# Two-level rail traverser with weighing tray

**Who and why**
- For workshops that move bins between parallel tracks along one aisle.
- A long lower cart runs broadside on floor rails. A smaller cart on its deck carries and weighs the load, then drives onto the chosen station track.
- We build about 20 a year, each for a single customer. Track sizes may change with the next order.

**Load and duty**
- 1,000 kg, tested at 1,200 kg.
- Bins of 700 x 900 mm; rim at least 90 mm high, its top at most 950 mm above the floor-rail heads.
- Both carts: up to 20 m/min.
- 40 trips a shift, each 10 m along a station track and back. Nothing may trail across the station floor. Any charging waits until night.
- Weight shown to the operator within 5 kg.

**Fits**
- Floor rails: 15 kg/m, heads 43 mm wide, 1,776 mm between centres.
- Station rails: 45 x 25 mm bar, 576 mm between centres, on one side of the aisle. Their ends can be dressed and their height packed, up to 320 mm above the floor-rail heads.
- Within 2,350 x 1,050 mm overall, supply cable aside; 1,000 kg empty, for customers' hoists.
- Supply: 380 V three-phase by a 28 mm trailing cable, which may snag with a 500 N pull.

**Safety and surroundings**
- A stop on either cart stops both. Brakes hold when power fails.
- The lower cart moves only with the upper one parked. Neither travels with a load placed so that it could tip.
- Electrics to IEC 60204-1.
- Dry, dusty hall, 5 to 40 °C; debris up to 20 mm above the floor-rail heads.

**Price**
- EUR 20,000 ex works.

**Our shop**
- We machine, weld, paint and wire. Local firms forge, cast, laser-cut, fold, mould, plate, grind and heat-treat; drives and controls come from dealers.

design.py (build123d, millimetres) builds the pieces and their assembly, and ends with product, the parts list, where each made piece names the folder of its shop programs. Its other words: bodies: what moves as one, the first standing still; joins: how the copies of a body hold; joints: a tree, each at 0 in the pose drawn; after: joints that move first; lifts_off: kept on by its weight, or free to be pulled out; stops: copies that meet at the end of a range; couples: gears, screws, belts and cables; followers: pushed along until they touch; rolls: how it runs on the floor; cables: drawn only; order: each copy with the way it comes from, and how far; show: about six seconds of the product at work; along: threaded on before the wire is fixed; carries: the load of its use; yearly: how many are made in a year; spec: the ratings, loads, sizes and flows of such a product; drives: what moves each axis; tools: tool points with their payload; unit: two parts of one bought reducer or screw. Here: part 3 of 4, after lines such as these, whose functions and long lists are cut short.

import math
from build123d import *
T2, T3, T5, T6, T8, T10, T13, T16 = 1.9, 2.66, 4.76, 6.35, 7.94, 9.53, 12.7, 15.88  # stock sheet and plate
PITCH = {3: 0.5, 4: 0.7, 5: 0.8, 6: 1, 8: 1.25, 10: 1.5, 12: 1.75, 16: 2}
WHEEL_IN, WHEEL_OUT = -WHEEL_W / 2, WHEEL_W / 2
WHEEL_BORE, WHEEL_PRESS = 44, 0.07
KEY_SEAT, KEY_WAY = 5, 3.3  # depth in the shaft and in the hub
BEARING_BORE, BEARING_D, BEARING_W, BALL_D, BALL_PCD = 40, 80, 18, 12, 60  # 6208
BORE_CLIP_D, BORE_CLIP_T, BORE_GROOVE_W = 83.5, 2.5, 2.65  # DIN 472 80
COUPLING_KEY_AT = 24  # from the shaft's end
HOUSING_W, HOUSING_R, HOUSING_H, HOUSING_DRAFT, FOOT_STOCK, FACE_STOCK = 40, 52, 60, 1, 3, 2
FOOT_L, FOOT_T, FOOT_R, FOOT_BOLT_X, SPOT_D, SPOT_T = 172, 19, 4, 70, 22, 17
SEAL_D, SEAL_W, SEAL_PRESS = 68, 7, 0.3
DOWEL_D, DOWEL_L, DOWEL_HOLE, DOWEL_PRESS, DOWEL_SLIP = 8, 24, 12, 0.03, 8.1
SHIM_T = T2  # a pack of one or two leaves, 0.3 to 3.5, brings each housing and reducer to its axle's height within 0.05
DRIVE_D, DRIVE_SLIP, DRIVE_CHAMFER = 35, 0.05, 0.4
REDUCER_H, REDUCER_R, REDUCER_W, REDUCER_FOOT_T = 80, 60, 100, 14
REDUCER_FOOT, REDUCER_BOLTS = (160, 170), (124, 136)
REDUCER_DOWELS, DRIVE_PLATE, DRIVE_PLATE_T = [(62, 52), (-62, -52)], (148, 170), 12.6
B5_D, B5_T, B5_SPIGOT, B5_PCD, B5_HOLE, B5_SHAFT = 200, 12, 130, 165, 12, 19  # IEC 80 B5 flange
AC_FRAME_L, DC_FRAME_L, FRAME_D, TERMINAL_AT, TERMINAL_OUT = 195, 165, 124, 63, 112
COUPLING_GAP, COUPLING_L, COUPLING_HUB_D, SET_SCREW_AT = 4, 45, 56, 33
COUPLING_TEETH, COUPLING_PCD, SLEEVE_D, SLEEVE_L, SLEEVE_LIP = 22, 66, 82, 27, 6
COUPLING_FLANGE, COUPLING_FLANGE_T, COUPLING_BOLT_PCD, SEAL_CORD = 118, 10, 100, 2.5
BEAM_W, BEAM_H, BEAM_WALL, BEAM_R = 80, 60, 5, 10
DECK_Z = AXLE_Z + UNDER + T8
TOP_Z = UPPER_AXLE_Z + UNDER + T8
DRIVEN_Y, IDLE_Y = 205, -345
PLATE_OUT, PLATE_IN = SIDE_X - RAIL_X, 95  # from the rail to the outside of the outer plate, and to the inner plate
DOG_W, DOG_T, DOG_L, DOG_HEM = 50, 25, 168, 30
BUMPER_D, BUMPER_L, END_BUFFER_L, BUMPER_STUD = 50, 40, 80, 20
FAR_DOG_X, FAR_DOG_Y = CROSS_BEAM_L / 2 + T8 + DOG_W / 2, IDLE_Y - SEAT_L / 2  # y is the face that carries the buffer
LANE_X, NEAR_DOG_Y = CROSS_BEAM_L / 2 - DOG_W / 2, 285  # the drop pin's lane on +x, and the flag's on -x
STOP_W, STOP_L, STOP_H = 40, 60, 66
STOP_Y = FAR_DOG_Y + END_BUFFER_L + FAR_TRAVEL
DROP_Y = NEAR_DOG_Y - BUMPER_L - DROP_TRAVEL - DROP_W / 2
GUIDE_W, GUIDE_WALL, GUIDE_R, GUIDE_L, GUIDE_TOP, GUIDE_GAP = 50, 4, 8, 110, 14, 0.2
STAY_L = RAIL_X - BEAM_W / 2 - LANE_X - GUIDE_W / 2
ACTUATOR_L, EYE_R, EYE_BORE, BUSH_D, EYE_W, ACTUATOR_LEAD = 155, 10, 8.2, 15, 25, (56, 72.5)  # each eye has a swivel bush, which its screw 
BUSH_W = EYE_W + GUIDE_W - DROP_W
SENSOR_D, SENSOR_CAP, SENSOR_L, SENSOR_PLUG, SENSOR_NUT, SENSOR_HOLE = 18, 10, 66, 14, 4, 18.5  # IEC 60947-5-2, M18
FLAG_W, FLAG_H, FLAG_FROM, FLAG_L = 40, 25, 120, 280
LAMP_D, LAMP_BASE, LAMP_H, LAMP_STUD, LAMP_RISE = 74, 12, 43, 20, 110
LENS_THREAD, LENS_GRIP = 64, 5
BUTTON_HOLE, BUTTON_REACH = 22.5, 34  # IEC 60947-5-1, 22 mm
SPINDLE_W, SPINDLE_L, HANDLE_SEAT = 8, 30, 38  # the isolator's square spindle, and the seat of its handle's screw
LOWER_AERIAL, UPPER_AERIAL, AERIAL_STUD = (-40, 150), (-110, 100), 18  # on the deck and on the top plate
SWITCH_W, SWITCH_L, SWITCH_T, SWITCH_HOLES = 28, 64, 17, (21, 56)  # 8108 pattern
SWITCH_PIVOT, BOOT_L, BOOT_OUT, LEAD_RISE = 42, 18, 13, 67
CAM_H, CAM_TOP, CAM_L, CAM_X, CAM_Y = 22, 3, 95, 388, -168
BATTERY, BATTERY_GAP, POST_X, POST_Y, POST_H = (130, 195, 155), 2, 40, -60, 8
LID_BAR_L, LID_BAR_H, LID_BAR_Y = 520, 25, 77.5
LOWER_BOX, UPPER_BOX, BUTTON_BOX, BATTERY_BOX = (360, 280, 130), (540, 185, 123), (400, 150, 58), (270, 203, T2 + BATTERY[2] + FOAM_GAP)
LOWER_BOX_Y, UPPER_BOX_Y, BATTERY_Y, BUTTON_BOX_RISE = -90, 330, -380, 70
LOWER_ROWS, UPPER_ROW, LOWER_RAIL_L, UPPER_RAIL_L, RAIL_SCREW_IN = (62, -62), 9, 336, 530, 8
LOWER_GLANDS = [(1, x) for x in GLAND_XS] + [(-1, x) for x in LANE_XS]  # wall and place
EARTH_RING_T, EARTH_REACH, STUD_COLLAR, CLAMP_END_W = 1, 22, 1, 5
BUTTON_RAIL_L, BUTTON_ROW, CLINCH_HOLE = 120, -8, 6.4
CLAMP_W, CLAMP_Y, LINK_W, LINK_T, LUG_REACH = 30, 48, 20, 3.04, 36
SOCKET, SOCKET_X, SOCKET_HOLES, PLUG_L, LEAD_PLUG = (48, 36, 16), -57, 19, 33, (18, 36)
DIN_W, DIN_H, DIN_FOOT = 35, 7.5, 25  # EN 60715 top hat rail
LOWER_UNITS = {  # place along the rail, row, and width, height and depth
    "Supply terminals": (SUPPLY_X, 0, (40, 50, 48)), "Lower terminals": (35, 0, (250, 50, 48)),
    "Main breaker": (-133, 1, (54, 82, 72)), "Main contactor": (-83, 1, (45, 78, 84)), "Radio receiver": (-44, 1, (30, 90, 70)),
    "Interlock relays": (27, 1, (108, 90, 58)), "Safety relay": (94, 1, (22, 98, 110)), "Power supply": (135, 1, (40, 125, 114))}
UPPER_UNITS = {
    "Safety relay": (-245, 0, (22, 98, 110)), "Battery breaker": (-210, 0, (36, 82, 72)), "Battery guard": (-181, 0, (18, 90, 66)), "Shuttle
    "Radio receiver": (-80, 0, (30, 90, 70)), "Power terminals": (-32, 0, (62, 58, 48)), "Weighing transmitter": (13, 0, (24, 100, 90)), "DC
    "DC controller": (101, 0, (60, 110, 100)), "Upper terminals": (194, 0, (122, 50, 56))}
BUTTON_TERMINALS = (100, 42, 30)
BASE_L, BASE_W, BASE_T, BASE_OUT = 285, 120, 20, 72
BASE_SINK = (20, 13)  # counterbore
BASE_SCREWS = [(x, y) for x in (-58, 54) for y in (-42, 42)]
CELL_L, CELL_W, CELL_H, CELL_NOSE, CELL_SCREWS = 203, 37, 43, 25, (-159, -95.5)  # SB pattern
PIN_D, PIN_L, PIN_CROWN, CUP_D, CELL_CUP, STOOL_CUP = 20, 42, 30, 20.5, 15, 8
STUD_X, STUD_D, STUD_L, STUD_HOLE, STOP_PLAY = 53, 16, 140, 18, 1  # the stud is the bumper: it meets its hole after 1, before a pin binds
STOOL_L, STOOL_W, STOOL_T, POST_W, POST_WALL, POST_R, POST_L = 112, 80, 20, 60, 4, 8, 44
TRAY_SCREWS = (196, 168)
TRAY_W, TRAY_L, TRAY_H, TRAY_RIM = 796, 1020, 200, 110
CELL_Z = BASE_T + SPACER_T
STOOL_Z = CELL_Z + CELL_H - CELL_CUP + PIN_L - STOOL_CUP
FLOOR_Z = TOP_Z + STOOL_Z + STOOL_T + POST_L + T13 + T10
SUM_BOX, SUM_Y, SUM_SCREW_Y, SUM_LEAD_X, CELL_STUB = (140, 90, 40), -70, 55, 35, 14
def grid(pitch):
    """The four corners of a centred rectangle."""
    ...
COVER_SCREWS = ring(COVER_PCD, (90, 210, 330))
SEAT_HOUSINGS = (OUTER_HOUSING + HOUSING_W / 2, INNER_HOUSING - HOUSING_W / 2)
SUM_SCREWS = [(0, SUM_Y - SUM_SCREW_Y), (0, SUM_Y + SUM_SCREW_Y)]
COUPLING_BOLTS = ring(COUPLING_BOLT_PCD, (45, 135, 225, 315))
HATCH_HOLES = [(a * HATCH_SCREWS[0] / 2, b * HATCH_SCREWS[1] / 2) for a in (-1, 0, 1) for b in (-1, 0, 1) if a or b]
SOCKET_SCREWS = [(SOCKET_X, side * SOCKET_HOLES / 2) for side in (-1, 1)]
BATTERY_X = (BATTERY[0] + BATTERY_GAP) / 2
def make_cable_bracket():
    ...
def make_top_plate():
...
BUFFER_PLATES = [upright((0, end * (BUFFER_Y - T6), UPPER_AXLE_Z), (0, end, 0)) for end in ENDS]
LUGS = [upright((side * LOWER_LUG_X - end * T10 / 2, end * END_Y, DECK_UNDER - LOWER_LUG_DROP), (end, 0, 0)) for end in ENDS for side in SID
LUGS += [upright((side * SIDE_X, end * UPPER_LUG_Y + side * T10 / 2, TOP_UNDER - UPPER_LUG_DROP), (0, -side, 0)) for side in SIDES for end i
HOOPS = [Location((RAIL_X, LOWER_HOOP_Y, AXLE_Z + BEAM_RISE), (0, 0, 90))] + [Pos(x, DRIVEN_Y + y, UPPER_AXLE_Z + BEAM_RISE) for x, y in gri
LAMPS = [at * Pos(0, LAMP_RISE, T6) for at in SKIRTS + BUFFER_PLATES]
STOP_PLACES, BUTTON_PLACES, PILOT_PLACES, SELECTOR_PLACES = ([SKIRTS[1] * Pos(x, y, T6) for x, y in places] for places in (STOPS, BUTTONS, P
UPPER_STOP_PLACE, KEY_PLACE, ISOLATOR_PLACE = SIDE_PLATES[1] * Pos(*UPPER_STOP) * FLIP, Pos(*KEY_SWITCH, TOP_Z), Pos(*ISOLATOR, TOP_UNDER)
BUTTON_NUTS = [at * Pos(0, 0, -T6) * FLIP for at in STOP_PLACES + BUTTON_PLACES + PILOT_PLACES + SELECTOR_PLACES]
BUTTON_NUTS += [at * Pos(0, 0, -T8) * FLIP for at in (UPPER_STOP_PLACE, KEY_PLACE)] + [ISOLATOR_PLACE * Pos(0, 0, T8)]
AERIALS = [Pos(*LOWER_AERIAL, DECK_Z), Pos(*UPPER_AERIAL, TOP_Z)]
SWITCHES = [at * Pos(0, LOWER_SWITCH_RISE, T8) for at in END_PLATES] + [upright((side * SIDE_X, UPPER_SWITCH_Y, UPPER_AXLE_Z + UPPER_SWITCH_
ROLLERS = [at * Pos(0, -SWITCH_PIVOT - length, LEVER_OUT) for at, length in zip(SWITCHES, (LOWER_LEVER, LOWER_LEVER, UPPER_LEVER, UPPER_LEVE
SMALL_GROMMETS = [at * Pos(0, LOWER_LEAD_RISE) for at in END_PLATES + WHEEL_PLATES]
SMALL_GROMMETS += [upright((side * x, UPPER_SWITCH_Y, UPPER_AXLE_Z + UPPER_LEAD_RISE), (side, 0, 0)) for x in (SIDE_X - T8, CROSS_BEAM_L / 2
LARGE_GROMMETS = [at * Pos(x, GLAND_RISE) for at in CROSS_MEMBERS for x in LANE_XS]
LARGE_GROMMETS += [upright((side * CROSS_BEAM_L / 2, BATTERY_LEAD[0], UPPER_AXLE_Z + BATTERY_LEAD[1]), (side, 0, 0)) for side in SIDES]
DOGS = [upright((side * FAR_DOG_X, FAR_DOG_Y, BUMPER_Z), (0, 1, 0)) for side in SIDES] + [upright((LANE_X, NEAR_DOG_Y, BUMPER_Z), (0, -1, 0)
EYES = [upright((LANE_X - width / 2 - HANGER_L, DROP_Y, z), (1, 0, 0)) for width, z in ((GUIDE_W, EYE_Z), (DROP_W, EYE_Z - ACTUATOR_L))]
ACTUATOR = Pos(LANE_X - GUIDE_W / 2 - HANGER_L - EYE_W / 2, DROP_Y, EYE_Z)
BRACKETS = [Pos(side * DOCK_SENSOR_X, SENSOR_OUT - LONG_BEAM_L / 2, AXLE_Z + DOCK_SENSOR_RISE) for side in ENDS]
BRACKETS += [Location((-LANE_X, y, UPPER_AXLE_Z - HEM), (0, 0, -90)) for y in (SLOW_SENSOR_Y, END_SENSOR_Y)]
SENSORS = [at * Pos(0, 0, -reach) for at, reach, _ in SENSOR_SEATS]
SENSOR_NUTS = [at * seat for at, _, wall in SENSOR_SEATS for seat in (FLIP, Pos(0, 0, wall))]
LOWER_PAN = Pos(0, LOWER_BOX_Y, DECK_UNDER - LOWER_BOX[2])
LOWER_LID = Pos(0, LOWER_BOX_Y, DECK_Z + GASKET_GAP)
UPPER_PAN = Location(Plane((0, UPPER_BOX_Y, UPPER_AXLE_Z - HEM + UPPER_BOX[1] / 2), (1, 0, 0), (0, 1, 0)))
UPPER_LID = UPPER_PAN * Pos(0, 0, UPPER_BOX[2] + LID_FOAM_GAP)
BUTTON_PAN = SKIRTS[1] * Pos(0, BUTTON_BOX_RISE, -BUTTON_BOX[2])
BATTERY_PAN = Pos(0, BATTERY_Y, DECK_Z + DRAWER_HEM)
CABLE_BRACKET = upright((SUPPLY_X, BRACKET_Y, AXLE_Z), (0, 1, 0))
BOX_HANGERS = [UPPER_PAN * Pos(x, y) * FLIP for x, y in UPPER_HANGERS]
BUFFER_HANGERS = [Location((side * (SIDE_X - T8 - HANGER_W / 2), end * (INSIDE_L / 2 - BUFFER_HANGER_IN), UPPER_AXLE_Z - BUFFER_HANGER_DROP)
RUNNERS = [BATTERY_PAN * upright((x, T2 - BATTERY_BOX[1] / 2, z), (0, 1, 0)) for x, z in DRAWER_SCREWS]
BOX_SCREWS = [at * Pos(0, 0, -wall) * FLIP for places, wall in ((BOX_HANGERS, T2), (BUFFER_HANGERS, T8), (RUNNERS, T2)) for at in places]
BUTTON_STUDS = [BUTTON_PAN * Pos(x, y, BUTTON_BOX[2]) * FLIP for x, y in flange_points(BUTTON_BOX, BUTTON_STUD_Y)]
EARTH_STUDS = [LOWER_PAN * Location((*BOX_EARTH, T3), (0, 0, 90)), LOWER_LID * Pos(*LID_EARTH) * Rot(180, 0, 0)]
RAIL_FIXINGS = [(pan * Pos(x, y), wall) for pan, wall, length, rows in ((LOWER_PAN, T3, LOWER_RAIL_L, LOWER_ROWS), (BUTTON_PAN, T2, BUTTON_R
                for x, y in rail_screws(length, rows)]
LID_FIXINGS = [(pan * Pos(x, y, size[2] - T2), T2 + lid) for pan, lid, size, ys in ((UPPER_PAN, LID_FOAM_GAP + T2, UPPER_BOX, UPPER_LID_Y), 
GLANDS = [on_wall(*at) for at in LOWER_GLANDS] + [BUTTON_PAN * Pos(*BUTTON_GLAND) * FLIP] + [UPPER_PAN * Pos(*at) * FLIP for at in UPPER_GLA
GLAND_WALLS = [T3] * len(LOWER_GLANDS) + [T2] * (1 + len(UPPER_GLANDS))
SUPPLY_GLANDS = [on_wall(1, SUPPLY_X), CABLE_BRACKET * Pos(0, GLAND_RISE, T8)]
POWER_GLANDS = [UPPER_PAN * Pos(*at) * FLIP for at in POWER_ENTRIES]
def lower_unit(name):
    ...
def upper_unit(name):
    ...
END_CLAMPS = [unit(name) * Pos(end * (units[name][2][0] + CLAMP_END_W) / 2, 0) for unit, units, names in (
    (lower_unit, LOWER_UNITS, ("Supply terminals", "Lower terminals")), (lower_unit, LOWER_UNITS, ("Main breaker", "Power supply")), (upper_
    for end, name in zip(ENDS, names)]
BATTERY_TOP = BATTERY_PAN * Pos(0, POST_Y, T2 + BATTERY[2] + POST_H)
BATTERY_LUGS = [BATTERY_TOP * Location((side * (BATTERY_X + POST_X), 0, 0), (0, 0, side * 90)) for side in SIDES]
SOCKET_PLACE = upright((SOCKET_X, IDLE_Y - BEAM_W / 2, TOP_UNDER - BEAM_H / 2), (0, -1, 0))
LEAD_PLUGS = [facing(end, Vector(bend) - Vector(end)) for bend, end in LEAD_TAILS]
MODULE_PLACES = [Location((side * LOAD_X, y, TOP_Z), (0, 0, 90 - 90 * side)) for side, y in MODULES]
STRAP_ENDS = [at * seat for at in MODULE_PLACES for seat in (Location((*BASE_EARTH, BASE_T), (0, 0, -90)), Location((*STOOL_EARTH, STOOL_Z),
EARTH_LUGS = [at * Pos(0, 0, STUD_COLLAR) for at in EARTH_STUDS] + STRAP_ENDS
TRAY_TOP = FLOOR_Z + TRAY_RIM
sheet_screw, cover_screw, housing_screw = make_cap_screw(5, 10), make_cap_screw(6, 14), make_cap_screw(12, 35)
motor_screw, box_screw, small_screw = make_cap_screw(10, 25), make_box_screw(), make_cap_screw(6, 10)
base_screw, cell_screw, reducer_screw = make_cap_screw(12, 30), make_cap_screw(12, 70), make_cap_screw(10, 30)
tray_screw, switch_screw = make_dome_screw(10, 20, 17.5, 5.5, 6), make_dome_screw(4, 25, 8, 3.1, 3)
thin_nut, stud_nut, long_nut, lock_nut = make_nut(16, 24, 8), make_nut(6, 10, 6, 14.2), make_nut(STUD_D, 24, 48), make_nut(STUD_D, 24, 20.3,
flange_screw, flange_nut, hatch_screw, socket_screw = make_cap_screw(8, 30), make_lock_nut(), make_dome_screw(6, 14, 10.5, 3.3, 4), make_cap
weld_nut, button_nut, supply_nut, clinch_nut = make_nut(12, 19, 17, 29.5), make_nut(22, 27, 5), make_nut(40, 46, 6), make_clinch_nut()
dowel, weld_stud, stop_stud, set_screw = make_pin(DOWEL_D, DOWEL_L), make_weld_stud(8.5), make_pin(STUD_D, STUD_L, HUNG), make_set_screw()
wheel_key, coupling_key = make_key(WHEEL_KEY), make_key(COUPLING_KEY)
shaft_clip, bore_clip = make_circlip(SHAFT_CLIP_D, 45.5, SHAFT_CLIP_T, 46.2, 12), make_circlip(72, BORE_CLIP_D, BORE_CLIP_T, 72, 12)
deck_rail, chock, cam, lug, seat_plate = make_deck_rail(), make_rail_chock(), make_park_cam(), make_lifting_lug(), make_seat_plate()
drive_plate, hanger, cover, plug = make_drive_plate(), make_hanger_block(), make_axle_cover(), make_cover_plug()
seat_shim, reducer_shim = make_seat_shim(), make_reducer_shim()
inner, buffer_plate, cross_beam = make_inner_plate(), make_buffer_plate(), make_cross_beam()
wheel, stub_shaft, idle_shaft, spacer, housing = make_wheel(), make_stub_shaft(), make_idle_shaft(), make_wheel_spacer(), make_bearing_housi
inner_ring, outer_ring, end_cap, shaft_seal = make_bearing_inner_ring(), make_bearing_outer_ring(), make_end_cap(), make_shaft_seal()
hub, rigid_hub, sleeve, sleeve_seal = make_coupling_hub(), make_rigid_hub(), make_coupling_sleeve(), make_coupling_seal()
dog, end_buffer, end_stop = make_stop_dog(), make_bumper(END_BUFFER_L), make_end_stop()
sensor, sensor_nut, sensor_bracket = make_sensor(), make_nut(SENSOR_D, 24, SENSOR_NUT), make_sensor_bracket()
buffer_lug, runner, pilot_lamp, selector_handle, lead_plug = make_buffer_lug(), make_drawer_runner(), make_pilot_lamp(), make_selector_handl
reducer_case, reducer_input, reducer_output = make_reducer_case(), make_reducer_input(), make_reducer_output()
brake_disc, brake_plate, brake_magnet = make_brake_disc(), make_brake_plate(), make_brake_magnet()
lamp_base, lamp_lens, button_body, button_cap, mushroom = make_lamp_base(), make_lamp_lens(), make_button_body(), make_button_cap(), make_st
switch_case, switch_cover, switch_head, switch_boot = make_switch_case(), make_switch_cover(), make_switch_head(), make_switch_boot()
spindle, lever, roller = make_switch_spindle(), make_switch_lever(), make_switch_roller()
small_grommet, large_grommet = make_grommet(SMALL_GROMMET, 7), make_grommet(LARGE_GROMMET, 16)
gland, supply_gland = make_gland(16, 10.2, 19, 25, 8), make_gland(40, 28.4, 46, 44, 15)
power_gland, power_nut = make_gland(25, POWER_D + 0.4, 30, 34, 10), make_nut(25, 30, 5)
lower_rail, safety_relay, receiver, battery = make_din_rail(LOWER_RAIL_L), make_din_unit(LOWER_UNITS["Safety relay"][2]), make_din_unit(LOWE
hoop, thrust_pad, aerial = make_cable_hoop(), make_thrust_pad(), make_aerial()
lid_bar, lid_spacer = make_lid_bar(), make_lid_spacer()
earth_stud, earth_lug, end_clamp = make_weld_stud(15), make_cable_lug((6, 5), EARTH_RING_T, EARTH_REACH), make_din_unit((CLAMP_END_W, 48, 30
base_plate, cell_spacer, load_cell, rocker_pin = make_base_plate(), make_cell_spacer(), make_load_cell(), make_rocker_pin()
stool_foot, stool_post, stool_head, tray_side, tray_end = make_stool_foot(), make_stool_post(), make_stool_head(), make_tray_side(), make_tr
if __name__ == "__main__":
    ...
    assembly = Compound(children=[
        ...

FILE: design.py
        *[Pos(side * CAM_X, CAM_Y, DECK_Z) * cam for side in SIDES],  # Park cam
        *[at * hoop for at in HOOPS],  # Cable hoop
        *[at * lug for at in LUGS],  # Lifting lug
        *[at * overhead(HOUSING_H + SHIM_T, T13) * seat_plate for at in WHEELS],  # Seat plate
        *[at * overhead(HOUSING_H, SHIM_T) * Pos(0, y) * seat_shim for at in WHEELS for y in SEAT_HOUSINGS],  # Seat shim
        *[at * overhead(REDUCER_H + SHIM_T, DRIVE_PLATE_T) * drive_plate for at in DRIVES],  # Drive plate
        *[at * overhead(REDUCER_H, SHIM_T) * reducer_shim for at in DRIVES],  # Reducer shim
        *[at * facing((x, REDUCER_H + SHIM_T + DOWEL_HOLE, z), (0, -1, 0)) * dowel for at in DRIVES for x, z in REDUCER_DOWELS],  # Reducer dowel
        *[at * hanger for at in BOX_HANGERS + BUFFER_HANGERS + EYES],  # Hanger block
        CABLE_BRACKET * make_cable_bracket(),  # Cable bracket-1
        *[Pos(side * FAR_DOG_X, STOP_Y + STOP_L / 2, DECK_Z) * end_stop for side in SIDES],  # End stop
        upright((-LANE_X, FLAG_FROM + FLAG_L / 2, DECK_Z + FLAG_H / 2), (0, 1, 0)) * make_deck_flag(),  # Deck flag-1
        Pos(LANE_X, DROP_Y, DECK_Z + GUIDE_TOP - GUIDE_L / 2) * make_pin_guide(),  # Pin guide-1
        upright((LANE_X + (GUIDE_W + STAY_L) / 2, DROP_Y, DECK_UNDER - GUIDE_W / 2), (1, 0, 0)) * make_guide_stay(),  # Guide stay-1
        Pos(LANE_X, DROP_Y, DECK_Z + STOP_H) * make_drop_pin(),  # Drop pin-1
        ACTUATOR * make_actuator_case(),  # Actuator case-1
        ACTUATOR * make_actuator_rod(),  # Actuator rod-1
        EYES[0] * Pos(0, 0, -EYE_W) * FLIP * make_cap_screw(8, 40),  # Actuator screw-1
        EYES[1] * Pos(0, 0, -BUSH_W) * FLIP * make_cap_screw(8, 50),  # Rod screw-1
        *[at * dog for at in DOGS],  # Stop dog
        *[at * end_buffer for at in DOGS[:2]],  # End buffer
        DOGS[2] * make_bumper(BUMPER_L),  # Bumper-1
        DOGS[2] * Pos(0, -BUMPER_D / 2, -DOG_T) * make_park_flag(),  # Park flag-1
        *[at * sensor_bracket for at in BRACKETS],  # Sensor bracket
        *[at * sensor for at in SENSORS],  # Sensor
        *[at * sensor_nut for at in SENSOR_NUTS],  # Sensor nut
        Pos(0, 0, TOP_UNDER) * make_top_plate(),  # Top plate-1
        SIDE_PLATES[0] * make_side_plate(),  # Side plate-1
        SIDE_PLATES[1] * make_button_side_plate(),  # Button side plate-1
        *[at * inner for at in INNER_PLATES],  # Inner plate
        *[at * buffer_plate for at in BUFFER_PLATES],  # Buffer plate
        *[at * Pos(0, 0, -T8) * buffer_lug for at in BUFFER_HANGERS],  # Buffer lug
        *[at * runner for at in RUNNERS],  # Drawer runner
        *[upright((0, y, TOP_UNDER - BEAM_H / 2), (1, 0, 0)) * cross_beam for y in (DRIVEN_Y, IDLE_Y)],  # Cross beam
        *[at * Pos(0, 0, PLATE_OUT) * cover for at in WHEELS],  # Axle cover
        *[at * Pos(x, y, PLATE_OUT - T8) * FLIP * cover_screw for at in WHEELS for x, y in COVER_SCREWS],  # Cover screw
        *[at * Pos(0, 0, PLATE_OUT + T13) * plug for at in WHEELS],  # Cover plug
        *[at * wheel for at in WHEELS],  # Wheel
        *[at * stub_shaft for at in WHEELS[:4]],  # Stub shaft
        *[at * idle_shaft for at in WHEELS[4:]],  # Idle shaft
        *[at * Pos(0, WHEEL_BORE / 2 - KEY_SEAT, 0) * wheel_key for at in WHEELS],  # Wheel key
        *[at * Pos(0, 0, WHEEL_OUT) * spacer for at in WHEELS],  # Wheel spacer
        *[at * housing for at in HOUSINGS],  # Bearing housing
        *[at * inner_ring for at in BEARINGS],  # Bearing inner ring
        *[at * outer_ring for at in BEARINGS],  # Bearing outer ring
        *[at * Pos(0, 0, -BORE_CLIP_T) * bore_clip for at in BEARINGS[::2]],  # Bore circlip
        *[at * Pos(0, 0, BEARING_W) * shaft_clip for at in BEARINGS],  # Shaft circlip
        *[HOUSINGS[k - 1] * Pos(0, 0, HOUSING_W - SEAL_W) * end_cap for k in CAPPED],  # End cap
        *[HOUSINGS[k - 1] * Pos(0, 0, HOUSING_W - SEAL_W) * shaft_seal for k in SEALED],  # Shaft seal
        *[at * facing((0, HOUSING_H - DOWEL_HOLE, HOUSING_W / 2), (0, 1, 0)) * dowel for at in HOUSINGS],  # Housing dowel
        *[at * facing((side * FOOT_BOLT_X, HOUSING_H - SPOT_T, HOUSING_W / 2), (0, -1, 0)) * housing_screw for at in HOUSINGS for side in SIDES],  # Housing screw
        HUBS[1] * make_drive_shaft(),  # Drive shaft-1
        *[HUBS[k - 1] * hub for k in CROWNED],  # Coupling hub
        *[HUBS[k - 1] * rigid_hub for k in RIGID],  # Rigid hub
        *[at * Pos(0, DRIVE_D / 2 - KEY_SEAT, COUPLING_KEY_AT) * coupling_key for at in HUBS],  # Coupling key
        *[at * facing(((DRIVE_D - DRIVE_SLIP) / 2 + 10, 0, SET_SCREW_AT), (1, 0, 0)) * set_screw for at in HUBS],  # Set screw
        *[HALVES[k - 1] * sleeve for k in CROWNED],  # Coupling sleeve
        *[HALVES[k - 1] * Pos(0, 0, SLEEVE_L - SLEEVE_LIP / 2) * sleeve_seal for k in CROWNED],  # Coupling seal
        *[at * Pos(x, y, COUPLING_FLANGE_T) * flange_screw for at in COUPLINGS for x, y in COUPLING_BOLTS],  # Coupling screw
        *[at * Pos(x, y, -COUPLING_FLANGE_T) * FLIP * flange_nut for at in COUPLINGS for x, y in COUPLING_BOLTS],  # Coupling nut
        *[at * reducer_case for at in DRIVES],  # Reducer case
        *[at * reducer_input for at in MOTORS],  # Reducer input
        *[at * reducer_output for at in DRIVES],  # Reducer output
        *[at * facing((x, REDUCER_H - REDUCER_FOOT_T, z), (0, -1, 0)) * reducer_screw for at in DRIVES for x, z in grid(REDUCER_BOLTS)],  # Reducer screw
        *[at * Pos(x, y, -B5_T) * FLIP * motor_screw for at in MOTORS for x, y in B5_HOLES],  # Motor screw
        MOTORS[0] * make_motor_stator(AC_FRAME_L, 24, False),  # AC motor stator-1
        MOTORS[0] * make_inverter(),  # Inverter-1
        MOTORS[0] * make_motor_rotor(AC_FRAME_L, BRAKE_L + 30),  # AC motor rotor-1
        BRAKES[0] * brake_disc,  # AC brake disc-1
        BRAKES[0] * brake_plate,  # AC brake plate-1
        BRAKES[0] * brake_magnet,  # AC brake magnet-1
        BRAKES[0] * make_motor_fan(),  # AC motor fan-1
        BRAKES[0] * make_motor_cowl(FRAME_D + 20, BRAKE_L + 38, 18),  # AC motor cowl-1
        MOTORS[1] * make_motor_stator(DC_FRAME_L, 0, True),  # DC motor stator-1
        MOTORS[1] * make_motor_rotor(DC_FRAME_L, 20),  # DC motor rotor-1
        BRAKES[1] * brake_disc,  # DC brake disc-1
        BRAKES[1] * brake_plate,  # DC brake plate-1
        BRAKES[1] * brake_magnet,  # DC brake magnet-1
        BRAKES[1] * make_motor_cowl(FRAME_D, BRAKE_L + 6, 0),  # DC motor cowl-1
        *[at * lamp_base for at in LAMPS],  # Lamp base
        *[at * lamp_lens for at in LAMPS],  # Lamp lens
        *[at * Pos(0, 0, -T6) * FLIP * thin_nut for at in LAMPS],  # Lamp nut
        *[at * button_body for at in [*STOP_PLACES, UPPER_STOP_PLACE]],  # Stop body
        *[at * mushroom for at in [*STOP_PLACES, UPPER_STOP_PLACE]],  # Stop mushroom
        *[at * button_body for at in BUTTON_PLACES],  # Button body
        *[at * button_cap for at in BUTTON_PLACES],  # Button cap
        *[at * pilot_lamp for at in PILOT_PLACES],  # Pilot lamp
        *[at * button_body for at in SELECTOR_PLACES],  # Selector body
        *[at * selector_handle for at in SELECTOR_PLACES],  # Selector handle
        KEY_PLACE * make_key_switch(),  # Key switch-1
        ISOLATOR_PLACE * make_isolator_body(),  # Isolator body-1
        ISOLATOR_PLACE * Rot(0, 0, 90) * make_isolator_handle(),  # Isolator handle-1
        ISOLATOR_PLACE * Pos(0, 0, HANDLE_SEAT) * socket_screw,  # Handle screw-1
        *[at * button_nut for at in BUTTON_NUTS],  # Button nut
        *[at * switch_case for at in SWITCHES],  # Switch case
        *[at * switch_cover for at in SWITCHES],  # Switch cover
        *[at * switch_head for at in SWITCHES],  # Switch head
        *[at * facing((0, SWITCH_L / 2, BOOT_OUT), (0, 1, 0)) * switch_boot for at in SWITCHES],  # Switch boot
        *[at * Pos(0, -SWITCH_PIVOT) * spindle for at in SWITCHES],  # Switch spindle
        *[at * lever for at in ROLLERS],  # Switch lever
        *[at * roller for at in ROLLERS],  # Switch roller
        *[at * Pos(x, y, SWITCH_T) * switch_screw for at in SWITCHES for x, y in grid(SWITCH_HOLES)],  # Switch screw
        *[at * small_grommet for at in SMALL_GROMMETS],  # Small grommet

        *[at * large_grommet for at in LARGE_GROMMETS],  # Large grommet
        LOWER_PAN * make_lower_control_box(),  # Lower control box-1
        Pos(0, LOWER_BOX_Y, DECK_Z) * make_lid_gasket(),  # Lid gasket-1
        LOWER_LID * make_lower_box_lid(),  # Lower box lid-1
        *[LOWER_LID * Pos(x, y, T5) * hatch_screw for x, y in HATCH_HOLES],  # Hatch screw
        UPPER_PAN * make_upper_control_box(),  # Upper control box-1
        UPPER_LID * make_upper_box_lid(),  # Upper box lid-1
        *[UPPER_LID * Pos(0, side * LID_BAR_Y) * lid_bar for side in SIDES],  # Lid bar
        UPPER_LID * make_lid_foam(),  # Lid foam-1
        *[at * Pos(0, 0, T2) * lid_spacer for at, _ in LID_FIXINGS[:4]],  # Lid spacer
        BUTTON_PAN * make_button_box(),  # Button box-1
        BATTERY_PAN * make_battery_box(),  # Battery box-1
        *[at * box_screw for at in BOX_SCREWS],  # Box screw
        *[at * weld_stud for at in BUTTON_STUDS],  # Weld stud
        *[at * earth_stud for at in EARTH_STUDS],  # Earth stud
        *[at * Pos(0, 0, T2) * stud_nut for at in BUTTON_STUDS],  # Button box nut
        *[at * earth_lug for at in EARTH_LUGS],  # Earth lug
        *[at * Pos(0, 0, STUD_COLLAR + EARTH_RING_T) * stud_nut for at in EARTH_STUDS],  # Earth nut
        *[at * aerial for at in AERIALS],  # Aerial
        *[at * Pos(0, 0, -T8) * FLIP * thin_nut for at in AERIALS],  # Aerial nut
        *[at * FLIP * clinch_nut for at, _ in RAIL_FIXINGS + LID_FIXINGS],  # Clinch nut
        *[at * Pos(0, 0, wall + 1) * sheet_screw for at, wall in RAIL_FIXINGS],  # Rail screw
        *[at * Pos(0, 0, grip) * sheet_screw for at, grip in LID_FIXINGS],  # Lid screw
        *[at * gland for at in GLANDS],  # Gland
        *[at * Pos(0, 0, -wall) * FLIP * thin_nut for at, wall in zip(GLANDS, GLAND_WALLS)],  # Gland nut
        *[at * power_gland for at in POWER_GLANDS],  # Power gland
        *[at * Pos(0, 0, -T2) * FLIP * power_nut for at in POWER_GLANDS],  # Power gland nut
        *[at * supply_gland for at in SUPPLY_GLANDS],  # Supply gland
        *[at * Pos(0, 0, -wall) * FLIP * supply_nut for at, wall in zip(SUPPLY_GLANDS, (T3, T8))],  # Supply gland nut
        *[LOWER_PAN * Pos(0, y, T3) * lower_rail for y in LOWER_ROWS],  # Lower DIN rail
        BUTTON_PAN * Pos(0, BUTTON_ROW, T2) * make_din_rail(BUTTON_RAIL_L),  # Button DIN rail-1
        UPPER_PAN * Pos(0, UPPER_ROW, T2) * make_din_rail(UPPER_RAIL_L),  # Upper DIN rail-1
        lower_unit("Supply terminals") * make_din_unit(LOWER_UNITS["Supply terminals"][2]),  # Supply terminals-1
        lower_unit("Main breaker") * make_din_unit(LOWER_UNITS["Main breaker"][2]),  # Main breaker-1
        lower_unit("Lower terminals") * make_din_unit(LOWER_UNITS["Lower terminals"][2]),  # Lower terminals-1
        lower_unit("Main contactor") * make_din_unit(LOWER_UNITS["Main contactor"][2]),  # Main contactor-1
        lower_unit("Power supply") * make_din_unit(LOWER_UNITS["Power supply"][2]),  # Power supply-1
        lower_unit("Interlock relays") * make_din_unit(LOWER_UNITS["Interlock relays"][2]),  # Interlock relays-1
        *[unit("Safety relay") * safety_relay for unit in (lower_unit, upper_unit)],  # Safety relay
        *[unit("Radio receiver") * receiver for unit in (lower_unit, upper_unit)],  # Radio receiver
        *[at * end_clamp for at in END_CLAMPS],  # End clamp
        BUTTON_PAN * Pos(0, BUTTON_ROW, T2 + DIN_H) * make_din_unit(BUTTON_TERMINALS),  # Button terminals-1
        upper_unit("Battery breaker") * make_din_unit(UPPER_UNITS["Battery breaker"][2]),  # Battery breaker-1
        upper_unit("Battery guard") * make_din_unit(UPPER_UNITS["Battery guard"][2]),  # Battery guard-1
        upper_unit("Shuttle relays") * make_din_unit(UPPER_UNITS["Shuttle relays"][2]),  # Shuttle relays-1
        upper_unit("Power terminals") * make_din_unit(UPPER_UNITS["Power terminals"][2]),  # Power terminals-1
        upper_unit("Weighing transmitter") * make_din_unit(UPPER_UNITS["Weighing transmitter"][2]),  # Weighing transmitter-1
        upper_unit("DC contactor") * make_din_unit(UPPER_UNITS["DC contactor"][2]),  # DC contactor-1
        upper_unit("DC controller") * make_din_unit(UPPER_UNITS["DC controller"][2]),  # DC controller-1
        upper_unit("Upper terminals") * make_din_unit(UPPER_UNITS["Upper terminals"][2]),  # Upper terminals-1
        *[BATTERY_PAN * Pos(side * BATTERY_X, 0, T2) * battery for side in SIDES],  # Battery
        BATTERY_PAN * Pos(0, CLAMP_Y, BATTERY_BOX[2]) * make_battery_clamp(),  # Battery clamp-1
        BATTERY_PAN * Pos(0, CLAMP_Y, BATTERY_BOX[2]) * make_battery_pad(),  # Battery pad-1
        BATTERY_TOP * make_battery_link(),  # Battery link-1
        BATTERY_LUGS[0] * make_cable_lug((18, 14)),  # Battery fuse-1
        BATTERY_LUGS[1] * make_cable_lug((10, 10)),  # Battery lug-1
        SOCKET_PLACE * make_battery_socket(),  # Battery socket-1
        SOCKET_PLACE * make_battery_plug(),  # Battery plug-1
        *[SOCKET_PLACE * Pos(0, y, SOCKET[2]) * socket_screw for _, y in SOCKET_SCREWS],  # Socket screw
        LEAD_PLUGS[0] * lead_plug,  # Charging plug-1
        LEAD_PLUGS[1] * lead_plug,  # Service plug-1
        *[BATTERY_TOP * Pos(side * BATTERY_X + post * POST_X, 0, LINK_T) * small_screw for side in SIDES for post in SIDES],  # Post screw
        *[at * Pos(x, y, -T8) * FLIP * weld_nut for at in MODULE_PLACES for x, y in BASE_SCREWS],  # Weld nut
        *[at * base_plate for at in MODULE_PLACES],  # Base plate
        *[at * Pos(x, y, BASE_T - BASE_SINK[1]) * base_screw for at in MODULE_PLACES for x, y in BASE_SCREWS],  # Base screw
        *[at * Pos(0, 0, BASE_T) * cell_spacer for at in MODULE_PLACES],  # Cell spacer
        *[at * Pos(0, 0, CELL_Z) * load_cell for at in MODULE_PLACES],  # Load cell
        *[at * Pos(x, 0, CELL_Z + CELL_H) * cell_screw for at in MODULE_PLACES for x in CELL_SCREWS],  # Cell screw
        *[at * Pos(0, 0, CELL_Z + CELL_H - CELL_CUP) * rocker_pin for at in MODULE_PLACES],  # Rocker pin
        *[at * Pos(0, 0, STOOL_Z + STOOL_CUP) * thrust_pad for at in MODULE_PLACES],  # Thrust pad
        *[at * Pos(STUD_X, 0, STUD_L + 2) * stop_stud for at in MODULE_PLACES],  # Stop stud
        *[at * Pos(STUD_X, 0, BASE_T) * long_nut for at in MODULE_PLACES],  # Stud nut
        *[at * Pos(STUD_X, 0, STOOL_Z - STOP_PLAY) * FLIP * lock_nut for at in MODULE_PLACES],  # Overload nut
        *[at * Pos(STUD_X, 0, STOOL_Z + STOOL_T + STOP_PLAY) * lock_nut for at in MODULE_PLACES],  # Lift-off nut
        *[at * Pos(0, 0, STOOL_Z) * stool_foot for at in MODULE_PLACES],  # Stool foot
        *[at * Pos(0, 0, STOOL_Z + STOOL_T + POST_L / 2) * stool_post for at in MODULE_PLACES],  # Stool post
        *[at * Pos(0, 0, STOOL_Z + STOOL_T + POST_L) * stool_head for at in MODULE_PLACES],  # Stool head
        *[at * Pos(0, 0, EARTH_RING_T) * small_screw for at in STRAP_ENDS],  # Earth screw
        Pos(0, SUM_Y, TOP_Z) * make_summing_box(),  # Summing box-1
        *[Pos(x, y, TOP_Z + 2) * sheet_screw for x, y in SUM_SCREWS],  # Summing box screw
        Pos(0, 0, FLOOR_Z - T10) * make_tray_floor(),  # Tray floor-1
        *[upright((side * (TRAY_W / 2 - T6), 0, TRAY_TOP), (side, 0, 0)) * tray_side for side in SIDES],  # Tray side
        *[upright((0, end * (TRAY_L / 2 - T6), TRAY_TOP), (0, end, 0)) * tray_end for end in ENDS],  # Tray end
        *[at * Pos(x, y, FLOOR_Z - TOP_Z) * tray_screw for at in MODULE_PLACES for x, y in grid(TRAY_SCREWS)],  # Tray screw
    ])


# ---------------------------------------------------------------- product
def copies(name, *numbers):
    return [f"{name}-{k}" for k in numbers]


def span(first, last):
    return range(first, last + 1)


def each(name, owners, count):
    """The copies that belong to these owners, where each owner has so many."""
    return [f"{name}-{count * (k - 1) + i}" for k in owners for i in span(1, count)]


def spot(at, *point):
    return [round(v, 3) for v in (at * Pos(*point)).position]


def way(at, *direction):
    return [round(v, 4) for v in (at * Pos(*direction)).position - at.position]


def put(names, source=None, travel=60):
    return {"put": [names] if isinstance(names, str) else names, **({"from": list(source), "travel": travel} if source else {})}


def lead_in(names, *moves):
    """A way of several straight moves, from the place outward."""
    return {"put": [names] if isinstance(names, str) else names, "path": [list(move) for move in moves]}


def thread(male, d, pitch, start, end):
    return {"male": male, "d": d, "pitch": pitch, "from": list(start), "to": list(end)}


def made(name, material, finish):
    return {name: {"folder": name.lower().replace(" ", "_"), "material": material, "finish": finish}}


def bought(name, what, material=None, finish=None, grams=None, **more):
    given = {"material": material, "finish": finish, "grams": grams}
    return {name: {"bought": what, **{key: value for key, value in given.items() if value}, **more}}


ABOVE, BELOW = (0, 0, 1), (0, 0, -1)
YELLOW, GREY, BLUE, STEEL = "#f4bc08 paint", "#8b8f96 paint", "#2f5f8f paint", "mild steel S235"
REDUCER = "three-stage helical-bevel reducer 44:1, 400 N m, twin output 35, IEC 80 B5 input"
AC_MOTOR = "brake motor IEC 80 B5 with its own IP55 inverter, 380 V 0.75 kW 2 A 1400 rpm, spring brake 8 N m 170 V DC"
DC_MOTOR = "DC brake motor IEC 80 B5, 24 V 0.4 kW 21 A 1500 rpm, spring brake 2.5 N m 24 V"
LINEAR = "self-locking linear actuator 24 V 1 A, 150 N, 25 mm/s, stroke 50, with swivel eyes, end switches and their signals, IP65"
BEARING, SWITCH, LAMP = "ball bearing 6208-2RS 40x80x18", "limit switch ME-8108 with adjustable roller lever, 250 V 5 A", "LED warning lamp with sounder and plug, red, 24 V 3 W"
STOP, BUTTON, SELECTOR = "emergency stop button 22 mm, 2 NC, 250 V 5 A", "push button 22 mm, 250 V 5 A", "selector switch 22 mm, 3 positions, 250 V 5 A"
COUPLING, BATTERY_PLUG = "crowned gear coupling half, flanged, sealed and greased, 400 N m, bore 35 with keyway", "keyed battery plug and socket, 2 poles, 60 V 50 A"
PAINTED = ["Deck plate", "Skirt", "Button skirt", "End plate", "Wheel plate", "Cross member", "Rib", "Long beam", "Deck rail", "Rail chock", "Park cam", "Cable hoop", "Lifting lug", "Seat plate", "Drive plate",
           "Hanger block", "Cable bracket", "End stop", "Deck flag", "Pin guide", "Guide stay", "Drop pin", "Stop dog", "Park flag", "Sensor bracket", "Lower box lid", "Top plate", "Side plate",
           "Button side plate", "Inner plate", "Buffer plate", "Buffer lug", "Drawer runner", "Cross beam", "Axle cover", "Tray floor", "Tray side", "Tray end"]
lens_thread = (LENS_THREAD, 1.5, (0, 0, LAMP_BASE), (0, 0, LAMP_BASE + LENS_GRIP))
button_thread = [thread(True, 22, 1, (0, 0, 0), (0, 0, -BUTTON_REACH))]
bumper_thread = [thread(True, 10, 1.5, (0, 0, 0), (0, 0, -BUMPER_STUD))]
set_screw_thread = [thread(False, 8, 1.25, (COUPLING_HUB_D / 2, 0, SET_SCREW_AT), (DRIVE_D / 2, 0, SET_SCREW_AT))]

pieces = {}
for piece in (
    *[made(name, STEEL, YELLOW) for name in PAINTED],  # Q235-B in the maker's works
    *[made(name, "steel DC01", GREY) for name in ("Upper control box", "Upper box lid", "Button box", "Battery box")],
    made("Lower control box", "steel DC01", YELLOW),
    made("Battery clamp", STEEL, GREY),
    made("Lid bar", STEEL, GREY),
    *[made(name, "galvanised steel DX51D", "zinc steel") for name in ("Seat shim", "Reducer shim")],
    made("Lid gasket", "rubber EPDM", "black rubber"),
    *[made(name, STEEL, "zinc steel") for name in ("Base plate", "Cell spacer", "Stool foot", "Stool post", "Stool head")],
    *[made(name, "steel C45", "steel") for name in ("Stub shaft", "Idle shaft", "Drive shaft", "Wheel spacer")],
    made("Wheel", "alloy steel 42CrMo4", GREY),
    made("Bearing housing", "ductile iron", GREY),
    made("Rocker pin", "bearing steel 100Cr6", "blackened steel"),
    made("Thrust pad", "bearing steel 100Cr6", "blackened steel"),
    made("Battery link", "copper", "tin"),
    # Screws are class 8.8; those of the running gear, covers, boxes and tray, and the set screws, go in with medium thread-locker
    *[bought(name, what) for what, names in {
        "ISO4762 M5x10": ("Rail screw", "Lid screw", "Summing box screw"), "ISO4762 M6x10": ("Post screw", "Earth screw"), "ISO4762 M6x14": ("Cover screw",),
        "ISO4762 M10x25": ("Motor screw",), "ISO4762 M10x30": ("Reducer screw",), "ISO4762 M12x30": ("Base screw",), "ISO4762 M12x35": ("Housing screw",), "ISO4762 M12x70": ("Cell screw",),
        "ISO7045 M4x25": ("Switch screw",), "ISO4026 M8x10": ("Set screw",), f"ISO2338 {DOWEL_D}x{DOWEL_L}": ("Housing dowel", "Reducer dowel"), f"ROD M{STUD_D}x{STUD_L}": ("Stop stud",), "CLINCH M5": ("Clinch nut",),
        "ISO4762 M3x20": ("Socket screw", "Handle screw"), "ISO4762 M8x30": ("Coupling screw",), "ISO4762 M8x40": ("Actuator screw",), "ISO4762 M8x50": ("Rod screw",),
        "ISO7040 M8": ("Coupling nut",), "ISO7380 M6x14": ("Hatch screw",),
        "ISO4035 M16x1.5": ("Lamp nut", "Gland nut", "Aerial nut"), "GLAND M16": ("Gland",)}.items() for name in names],
    bought("Tray screw", "ISO7380 M10x20", finish="blackened steel"),
    bought("Box screw", "flanged button head screw ISO 7380-2 M8x16", "bolt steel 23MnB4", "zinc steel", threads=[thread(True, 8, 1.25, (0, 0, 0), (0, 0, -16))]),
    *[bought(name, "serrated flange nut DIN 6923 M6", STEEL, "zinc steel", threads=[thread(False, 6, 1, (0, 0, 0), (0, 0, 6))]) for name in ("Button box nut", "Earth nut")],
    *[bought(name, "self-locking flange nut DIN 6926 M16", STEEL, "zinc steel", threads=[thread(False, STUD_D, 2, (0, 0, 0), (0, 0, 20))]) for name in ("Overload nut", "Lift-off nut")],
    bought("Stud nut", "long nut DIN 6334 M16", STEEL, "zinc steel", threads=[thread(False, STUD_D, 2, (0, 0, 0), (0, 0, 48))]),
    bought("Weld nut", "flanged weld nut DIN 977 M12", STEEL, "steel", threads=[thread(False, 12, 1.75, (0, 0, 0), (0, 0, 17))]),
    bought("Weld stud", "weld stud ISO 13918 M6x14", STEEL, "steel", threads=[thread(True, 6, 1, (0, 0, 1), (0, 0, 14))]),
    bought("Earth stud", "earthing weld stud M6x14 with a 15 flange", STEEL, "copper", threads=[thread(True, 6, 1, (0, 0, 1), (0, 0, 14))]),
    bought("Wheel key", "parallel key DIN 6885 A 12x8x56", "steel C45", "steel"),
    bought("Coupling key", "parallel key DIN 6885 A 10x8x40", "steel C45", "steel"),
    bought("Shaft circlip", "circlip DIN 471 40x1.75", "spring steel", "blackened steel", flexible=True),
    bought("Bore circlip", "circlip DIN 472 80x2.5", "spring steel", "blackened steel", flexible=True),
    bought("Bearing inner ring", BEARING, "bearing steel 100Cr6", "steel", 110),
    bought("Bearing outer ring", BEARING, "bearing steel 100Cr6", "steel", 260),
    bought("End cap", "end cap seal 68x7", "rubber NBR", "black rubber", 25),
    bought("Shaft seal", "radial shaft seal 40x68x7", "rubber NBR", "black rubber", 22),
    bought("Cover plug", "finishing plug for a 40 mm hole", "LDPE", "#1f8fd8 plastic"),
    bought("Coupling hub", COUPLING, "steel C45", "blackened steel", threads=set_screw_thread),
    bought("Coupling sleeve", COUPLING, "steel C45", "steel"),
    bought("Coupling seal", COUPLING, "rubber NBR", "black rubber"),
    bought("Rigid hub", "rigid gear coupling half, flanged, 400 N m, bore 35 with keyway", "steel C45", "steel", threads=set_screw_thread),
    bought("Bumper", "rubber crane buffer 50 x 40 with M10 stud, 90 J at 13 kN", "rubber NR", "black rubber", 130, threads=bumper_thread),
    bought("End buffer", "cellular polyurethane crane buffer 50 x 80 with M10 stud, 40 J at 31 mm and 2.6 kN", "TPU", "black rubber", 130, threads=bumper_thread),
    bought("Actuator case", LINEAR, "aluminium A380", "aluminium", 700),
    bought("Actuator rod", LINEAR, "stainless steel 304", "steel", 150),
    bought("Sensor", "inductive sensor M18x1 with M12 plug, range 12, 24 V 0.2 A, IP67", "brass C360", "nickel", 60, threads=[thread(True, SENSOR_D, 1, (0, 0, SENSOR_CAP), (0, 0, SENSOR_L))]),
    bought("Sensor nut", "sensor nut M18x1", "brass C360", "nickel", threads=[thread(False, SENSOR_D, 1, (0, 0, 0), (0, 0, SENSOR_NUT))]),
    bought("Reducer case", REDUCER, "cast iron", BLUE, 11000, threads=[thread(False, 10, 1.5, spot(Location(MOTOR_SEAT), x, y, 0), spot(Location(MOTOR_SEAT), x, y, B5_T)) for x, y in B5_HOLES]),
    bought("Reducer input", REDUCER, "case-hardening steel 16MnCr5", "steel", 600),
    bought("Reducer output", REDUCER, "case-hardening steel 16MnCr5", "steel", 3600),
    *[part for kind, what, stator, rotor in (("AC", AC_MOTOR, 7400, 2800), ("DC", DC_MOTOR, 6000, 2200)) for part in (
        bought(f"{kind} motor stator", what, "aluminium A380", BLUE, stator), bought(f"{kind} motor rotor", what, "steel C45", "steel", rotor),
        bought(f"{kind} brake disc", what, "steel C45", "#4a4038 plastic", 150), bought(f"{kind} brake plate", what, STEEL, "zinc steel", 350),
        bought(f"{kind} brake magnet", what, STEEL, "zinc steel", 1200), bought(f"{kind} motor cowl", what, "steel DC01", BLUE, 400))],
    bought("AC motor fan", AC_MOTOR, "PP", "black plastic", 50),
    bought("Inverter", AC_MOTOR, "aluminium A380", BLUE, 1800),
    bought("Lamp base", LAMP, "ABS", "black plastic", 90, threads=[thread(True, 16, 1.5, (0, 0, 0), (0, 0, -LAMP_STUD)), thread(True, *lens_thread)]),
    bought("Lamp lens", LAMP, "PC", "#c01414 plastic", 40, threads=[thread(False, *lens_thread)]),
    bought("Stop body", STOP, "zinc", "chrome", 70, threads=button_thread),
    bought("Stop mushroom", STOP, "PA6", "#d81e1e plastic", 15),
    bought("Button body", BUTTON, "zinc", "chrome", 60, threads=button_thread),
    bought("Button cap", BUTTON, "PA6", "black plastic", 4),
    bought("Selector body", SELECTOR, "zinc", "chrome", 60, threads=button_thread),
    bought("Selector handle", SELECTOR, "PA6", "black plastic", 6),
    bought("Key switch", "key switch 22 mm, 2 positions, key trapped when on, 3 NO, 250 V 5 A, IP65", "zinc", "chrome", 80, threads=button_thread),
    bought("Pilot lamp", "LED pilot lamp 22 mm, red, 24 V 0.5 W", "PC", "#a01010 plastic", 20, threads=button_thread),
    bought("Isolator body", "battery isolator switch, 2 poles, 48 V 100 A, neck M22", "PA6-GF30", "black plastic", 220,
           threads=[thread(True, 22, 1, (0, 0, 0), (0, 0, 16)), thread(False, 3, 0.5, (0, 0, SPINDLE_L), (0, 0, SPINDLE_L - 14))]),
    bought("Isolator handle", "isolator handle for a square 8 spindle, with padlock eye", "PA6-GF30", "black plastic", 20),
    bought("Battery socket", BATTERY_PLUG, "PC", "#9a9a94 plastic", 45),
    bought("Battery plug", BATTERY_PLUG, "PC", "#9a9a94 plastic", 45),
    bought("Charging plug", "keyed cable plug with shrouded contacts, 3 poles, 60 V 10 A", "PA6", "#d8d0c4 plastic", 20),
    bought("Service plug", "keyed cable plug with shrouded contacts, 6 poles, 30 V 2 A", "PA6", "#d8d0c4 plastic", 20),
    bought("Button nut", "panel nut M22x1", "brass C360", "nickel", threads=[thread(False, 22, 1, (0, 0, 0), (0, 0, 5))]),
    bought("Switch case", SWITCH, "zinc", "#c9c2b0 paint", 80),
    bought("Switch cover", SWITCH, "PA6", "#6f9a55 plastic", 12),
    bought("Switch head", SWITCH, "zinc", "black paint", 30),
    bought("Switch boot", SWITCH, "rubber NBR", "black rubber", 3),
    bought("Switch spindle", SWITCH, "stainless steel 304", "blackened steel", 12),
    bought("Switch lever", SWITCH, "stainless steel 304", "steel", 12),
    bought("Switch roller", SWITCH, "PA6", "black plastic", 2),
    bought("Small grommet", "grommet 7 x 12 for 8 mm plate", "rubber EPDM", "black rubber"),
    bought("Large grommet", "grommet 16 x 25 for 8 mm plate", "rubber EPDM", "black rubber"),
    bought("Power gland", "cable gland M25x1.5 for cables of 11 to 17", "PA6", "black plastic", threads=[thread(True, 25, 1.5, (0, 0, 0), (0, 0, -10))]),
    bought("Power gland nut", "gland lock nut M25x1.5", "brass C360", "nickel", threads=[thread(False, 25, 1.5, (0, 0, 0), (0, 0, 5))]),
    bought("Supply gland", "strain-relief cable gland M40x1.5", "PA6", "black plastic", threads=[thread(True, 40, 1.5, (0, 0, 0), (0, 0, -15))]),
    bought("Supply gland nut", "gland lock nut M40x1.5", "brass C360", "nickel", threads=[thread(False, 40, 1.5, (0, 0, 0), (0, 0, 6))]),
    *[bought(f"{box} DIN rail", f"top hat rail EN 60715 35x7.5, {length} long", "galvanised steel DX51D", "zinc steel") for box, length in (("Lower", LOWER_RAIL_L), ("Button", BUTTON_RAIL_L), ("Upper", UPPER_RAIL_L))],
    *[bought(name, what, "PA6-GF30 V0", f"{colour} plastic", grams) for name, what, colour, grams in (
        ("Supply terminals", "DIN rail terminal block, 4 poles with earth foot, 500 V 32 A", "#9a9a94", 80),
        ("Main breaker", "DIN rail circuit breaker, 3 poles, 400 V C6", "white", 330),
        ("Lower terminals", "DIN rail terminal block, 48 poles of 5.2 with earth foot, 500 V 24 A", "#9a9a94", 450),
        ("Main contactor", "DIN rail contactor, 3 poles with mirror contact, 400 V 9 A, coil 24 V DC", "#d8d8d0", 340),
        ("Power supply", "DIN rail regulated power supply, 380 V to 24 V DC 5 A, fused", "#50555a", 650),
        ("Safety relay", "DIN rail safety relay, 2 channels, manual reset, 24 V 6 A", "#e8c820", 200),
        ("Interlock relays", "DIN rail logic relay, 16 inputs and 8 outputs, 24 V 5 A", "#d8d8d0", 350),
        ("Shuttle relays", "DIN rail logic relay, 12 inputs and 6 outputs, 24 V 5 A", "#d8d8d0", 240),
        ("Radio receiver", "DIN rail two-way radio remote unit with two pairs of stop relays and a serial port, 24 V 5 W", "#e07818", 250),
        ("Weighing transmitter", "DIN rail load cell transmitter for 4 digital channels, with serial port and off-centre relay, 24 V 2 W", "#2f6f4f", 130),
        ("Battery guard", "DIN rail low-voltage cut-off, 24 V 5 A, opens at 22 V", "#303438", 70),
        ("Button terminals", "DIN rail terminal block, 18 poles, 250 V 10 A", "#9a9a94", 120),
        ("Power terminals", "DIN rail terminal block, 5 poles of 10.2, 250 V 57 A, and a 10 A fuse pole", "#9a9a94", 120),
        ("Upper terminals", "DIN rail terminal block, 21 poles of 5.2, 250 V 24 A, and a 4 A fuse pole", "#9a9a94", 190),
        ("Battery breaker", "DIN rail DC circuit breaker, 2 poles, 60 V C32", "white", 230),
        ("DC contactor", "DIN rail DC contactor with mirror contact, 60 V 50 A, coil 24 V", "#d8d8d0", 400),
        ("DC controller", "DIN rail DC motor controller 24 V 25 A, 50 A peak, with enable input, creep input and brake output", "#303438", 700))],
    bought("Battery", "sealed lead-acid battery 12 V 33 Ah", "ABS", "#26282a plastic", 10000,
           threads=[thread(False, 6, 1, (side * POST_X, POST_Y, BATTERY[2] + POST_H), (side * POST_X, POST_Y, BATTERY[2] - POST_H)) for side in SIDES]),
    bought("Battery fuse", "battery terminal fuse 58 V 40 A", "copper", "#c01414 plastic", 40),
    bought("Battery lug", "heavy cable lug 6 mm2 M6", "copper", "tin", 10),
    bought("Battery pad", "self-adhesive EPDM foam strip 30 x 6", "foam", "black rubber"),
    bought("Lid foam", "self-adhesive EPDM foam strip 10 x 3", "foam", "black rubber"),
    bought("Lid spacer", "spacer ring 5.5 x 10 x 2", STEEL, "zinc steel"),
    bought("Earth lug", "cable lug 6 mm2 M6", "copper", "tin", 4),
    bought("End clamp", "screw end clamp for terminal rails, 5 wide", "PA6", "#9a9a94 plastic", 8),
    bought("Aerial", "puck aerial 433 MHz with M16 stud", "ABS", "black plastic", 45, threads=[thread(True, 16, 1.5, (0, 0, 0), (0, 0, -AERIAL_STUD))]),
    bought("Load cell", "shear-beam load cell 1 t, 2 mV/V, 10 V", "alloy steel 42CrMo4", "nickel", 2100),
    bought("Summing box", "digital load cell summing box, 4 cells read singly, RS-485, 24 V 2 W, excitation 10 V", "stainless steel 304", "steel", 600),
):
    pieces.update(piece)
pieces["Base plate"]["threads"] = [thread(False, d, PITCH[d], (x, 0, BASE_T), (x, 0, 0)) for x, d in zip((*CELL_SCREWS, STUD_X), (12, 12, STUD_D))]

# Bodies
LOWER_WHEELS, UPPER_WHEELS = (1, 2, 5, 6), (3, 4, 7, 8)


def shaft_of(k):
    return f"Stub shaft-{k}" if k <= 4 else f"Idle shaft-{k - 4}"


def closure_of(h):
    return f"Shaft seal-{SEALED.index(h) + 1}" if h in SEALED else f"End cap-{CAPPED.index(h) + 1}"


def half_of(k):
    return [f"Rigid hub-{RIGID.index(k) + 1}"] if k in RIGID else [f"Coupling {part}-{CROWNED.index(k) + 1}" for part in ("hub", "sleeve", "seal")]


def couplings(*numbers):
    halves = [2 * k - i for k in numbers for i in (1, 0)]
    return [*[name for k in halves for name in (*half_of(k), f"Coupling key-{k}", f"Set screw-{k}")], *each("Coupling screw", numbers, 4), *each("Coupling nut", numbers, 4)]


def lever_of(k):
    return [f"Switch {part}-{k}" for part in ("spindle", "lever", "roller")]


def switch_of(k):
    return [f"Switch {part}-{k}" for part in ("case", "cover", "head", "boot")]


def motor_fixed(kind):
    return [f"{kind} {part}-1" for part in ("motor stator", "brake plate", "brake magnet", "motor cowl")] + ["Inverter-1"] * (kind == "AC")


def motor_turning(kind):
    return [f"{kind} motor rotor-1", f"{kind} brake disc-1"] + ["AC motor fan-1"] * (kind == "AC")


def turning(*wheels):
    return [name for k in wheels for name in (f"Wheel-{k}", shaft_of(k), f"Wheel key-{k}", f"Wheel spacer-{k}", *each("Bearing inner ring", [k], 2), *each("Shaft circlip", [k], 2))]


UPPER_HOUSINGS = [h for k in UPPER_WHEELS for h in (2 * k - 1, 2 * k)]
LOWER_UNIT_COPIES = [f"{name}-1" for name in LOWER_UNITS]
UPPER_UNIT_COPIES = [f"{name}-{1 + (name in LOWER_UNITS)}" for name in UPPER_UNITS]
BUTTON_BOX_GLAND = len(LOWER_GLANDS) + 1
upper_cart = [
    *[f"{name}-1" for name in ("Top plate", "Upper control box", "Upper box lid", "Upper DIN rail", "Battery box", "Battery clamp", "Battery pad", "Battery link", "Battery fuse", "Battery lug",
                               "Battery socket", "Battery plug", "Charging plug", "Service plug", "Isolator body", "Isolator handle", "Handle screw", "Summing box", "Tray floor",
                               "Side plate", "Button side plate", "Key switch", "Bumper", "Park flag", "Lid foam")],
    *[name for piece in ("Inner plate", "Buffer plate", "Cross beam", "Drawer runner", "Battery", "Socket screw", "Summing box screw", "Tray side", "Tray end", "End buffer", "Power gland", "Power gland nut", "Lid bar")
      for name in copies(piece, 1, 2)],
    *[name for piece, count in (("Seat plate", 1), ("Axle cover", 1), ("Cover plug", 1), ("Cover screw", 3), ("Bearing housing", 2), ("Bearing outer ring", 2), ("Bore circlip", 1),
                                ("Seat shim", 2), ("Housing dowel", 2), ("Housing screw", 4)) for name in each(piece, UPPER_WHEELS, count)],
    *[name for piece, count in (("Base plate", 1), ("Weld nut", 4), ("Base screw", 4), ("Cell spacer", 1), ("Load cell", 1), ("Cell screw", 2), ("Rocker pin", 1), ("Thrust pad", 1), ("Stop stud", 1), ("Stud nut", 1),
                                ("Overload nut", 1), ("Lift-off nut", 1), ("Stool foot", 1), ("Stool post", 1), ("Stool head", 1), ("Earth screw", 2), ("Tray screw", 4), ("Post screw", 1)) for name in each(piece, span(1, 4), count)],
    *[name for piece, first, last in (("Lifting lug", 5, 8), ("Drive plate", 2, 2), ("Hanger block", 1, 8), ("Box screw", 1, 10), ("Buffer lug", 1, 4), ("Reducer case", 2, 2), ("Reducer screw", 5, 8), ("Reducer dowel", 3, 4),
                                      ("Motor screw", 5, 8), ("Lamp base", 3, 4), ("Lamp lens", 3, 4), ("Lamp nut", 3, 4), ("Switch screw", 9, 16), ("Small grommet", 5, 10), ("Large grommet", 7, 8), ("Clinch nut", 7, 14),
                                      ("Rail screw", 7, 8), ("Lid screw", 1, 6), ("Gland", BUTTON_BOX_GLAND + 1, len(GLANDS)), ("Gland nut", BUTTON_BOX_GLAND + 1, len(GLANDS)), ("End clamp", 5, 6),
                                      ("Stop dog", 1, 3), ("Lid spacer", 1, 4), ("Reducer shim", 2, 2), ("Sensor bracket", 3, 4), ("Sensor", 4, 5), ("Sensor nut", 7, 10), ("Stop body", 3, 3), ("Stop mushroom", 3, 3), ("Button nut", 9, 11),
                                      ("Aerial", 2, 2), ("Aerial nut", 2, 2), ("Earth lug", 3, 10), ("Cable hoop", 2, 5)) for name in copies(piece, *span(first, last))],
    *UPPER_UNIT_COPIES, *map(closure_of, UPPER_HOUSINGS), *switch_of(3), *switch_of(4), *motor_fixed("DC")]
bodies = {
    "lower cart": ["Deck plate-1"],
    "lower axle": [*turning(1, 2), "Reducer output-1", "Drive shaft-1", *couplings(1, 2, 5)],
    "lower rotor": [*motor_turning("AC"), "Reducer input-1"],
    "drop stop": ["Drop pin-1", "Hanger block-10", "Rod screw-1", "Actuator rod-1"],
    "upper cart": upper_cart,  # the tray floats 1 each way on its rocker pins, up to its studs, and counts with the cart
    "upper axle": [*turning(3, 4), "Reducer output-2", *couplings(3, 4)],
    "upper rotor": [*motor_turning("DC"), "Reducer input-2"],
    **{f"wheel {k}": turning(k) for k in span(5, 8)},
    **{f"lever {k}": lever_of(k) for k in span(1, 4)},
}


# Joins: MAG fillets, stitched along the top plates, rails and tray floor; the studs are arc-stud welded. Cut edges are dressed before painting.
def seams(names, *others):
    return [[name, other, "weld"] for name in names for other in others]


CLINCHED = {"Lower control box-1": span(1, 4), "Button box-1": (5, 6), "Upper control box-1": span(7, 12), "Battery box-1": (13, 14)}
SIDE_WALLS = ["Side plate-1", "Button side plate-1"]
GROMMET_WALLS = {"Small": [*copies("End plate", 1, 2), *copies("Wheel plate", 1, 2), *SIDE_WALLS, *copies("Inner plate", 1, 2), *copies("Top plate", 1, 1)],
                 "Large": copies("Cross member", 1, 1, 1, 2, 2, 2) + copies("Inner plate", 1, 2)}
joins = [
    *seams([name for piece in ("Long beam", "Cross member", "Wheel plate", "End plate", "Deck rail", "Park cam", "End stop") for name in copies(piece, 1, 2)], "Deck plate-1"),
    *seams(["Skirt-1", "Button skirt-1"], "Deck plate-1", *[name for piece in ("Cross member", "Wheel plate", "End plate") for name in copies(piece, 1, 2)]),
    *seams(copies("Long beam", 1, 2), *copies("Wheel plate", 1, 2), *copies("Cross member", 1, 2)),
    *seams(copies("Rib", 1, 2), "Deck plate-1", "Long beam-1", "Skirt-1"), *seams(copies("Rib", 3, 4), "Deck plate-1", "Long beam-2", "Button skirt-1"),
    *seams(["Lower control box-1", "Cable bracket-1", "Deck flag-1", "Pin guide-1", "Guide stay-1"], "Deck plate-1"), *seams(["Guide stay-1"], "Pin guide-1", "Long beam-1"),
    *seams(["Drive plate-1", "Cable hoop-1"], "Long beam-1"), *seams(copies("Weld stud", *span(1, 4)), "Button skirt-1"), *seams(copies("Sensor bracket", 1, 2), "Wheel plate-1"),
    ["Hanger block-9", "Pin guide-1", "weld"], ["Hanger block-10", "Drop pin-1", "weld"], ["Earth stud-1", "Lower control box-1", "weld"], ["Earth stud-2", "Lower box lid-1", "weld"],
    *seams([*copies("Cross beam", 1, 2), *copies("Inner plate", 1, 2), *SIDE_WALLS], "Top plate-1"), *seams(copies("Cross beam", 1, 2), *copies("Inner plate", 1, 2)),
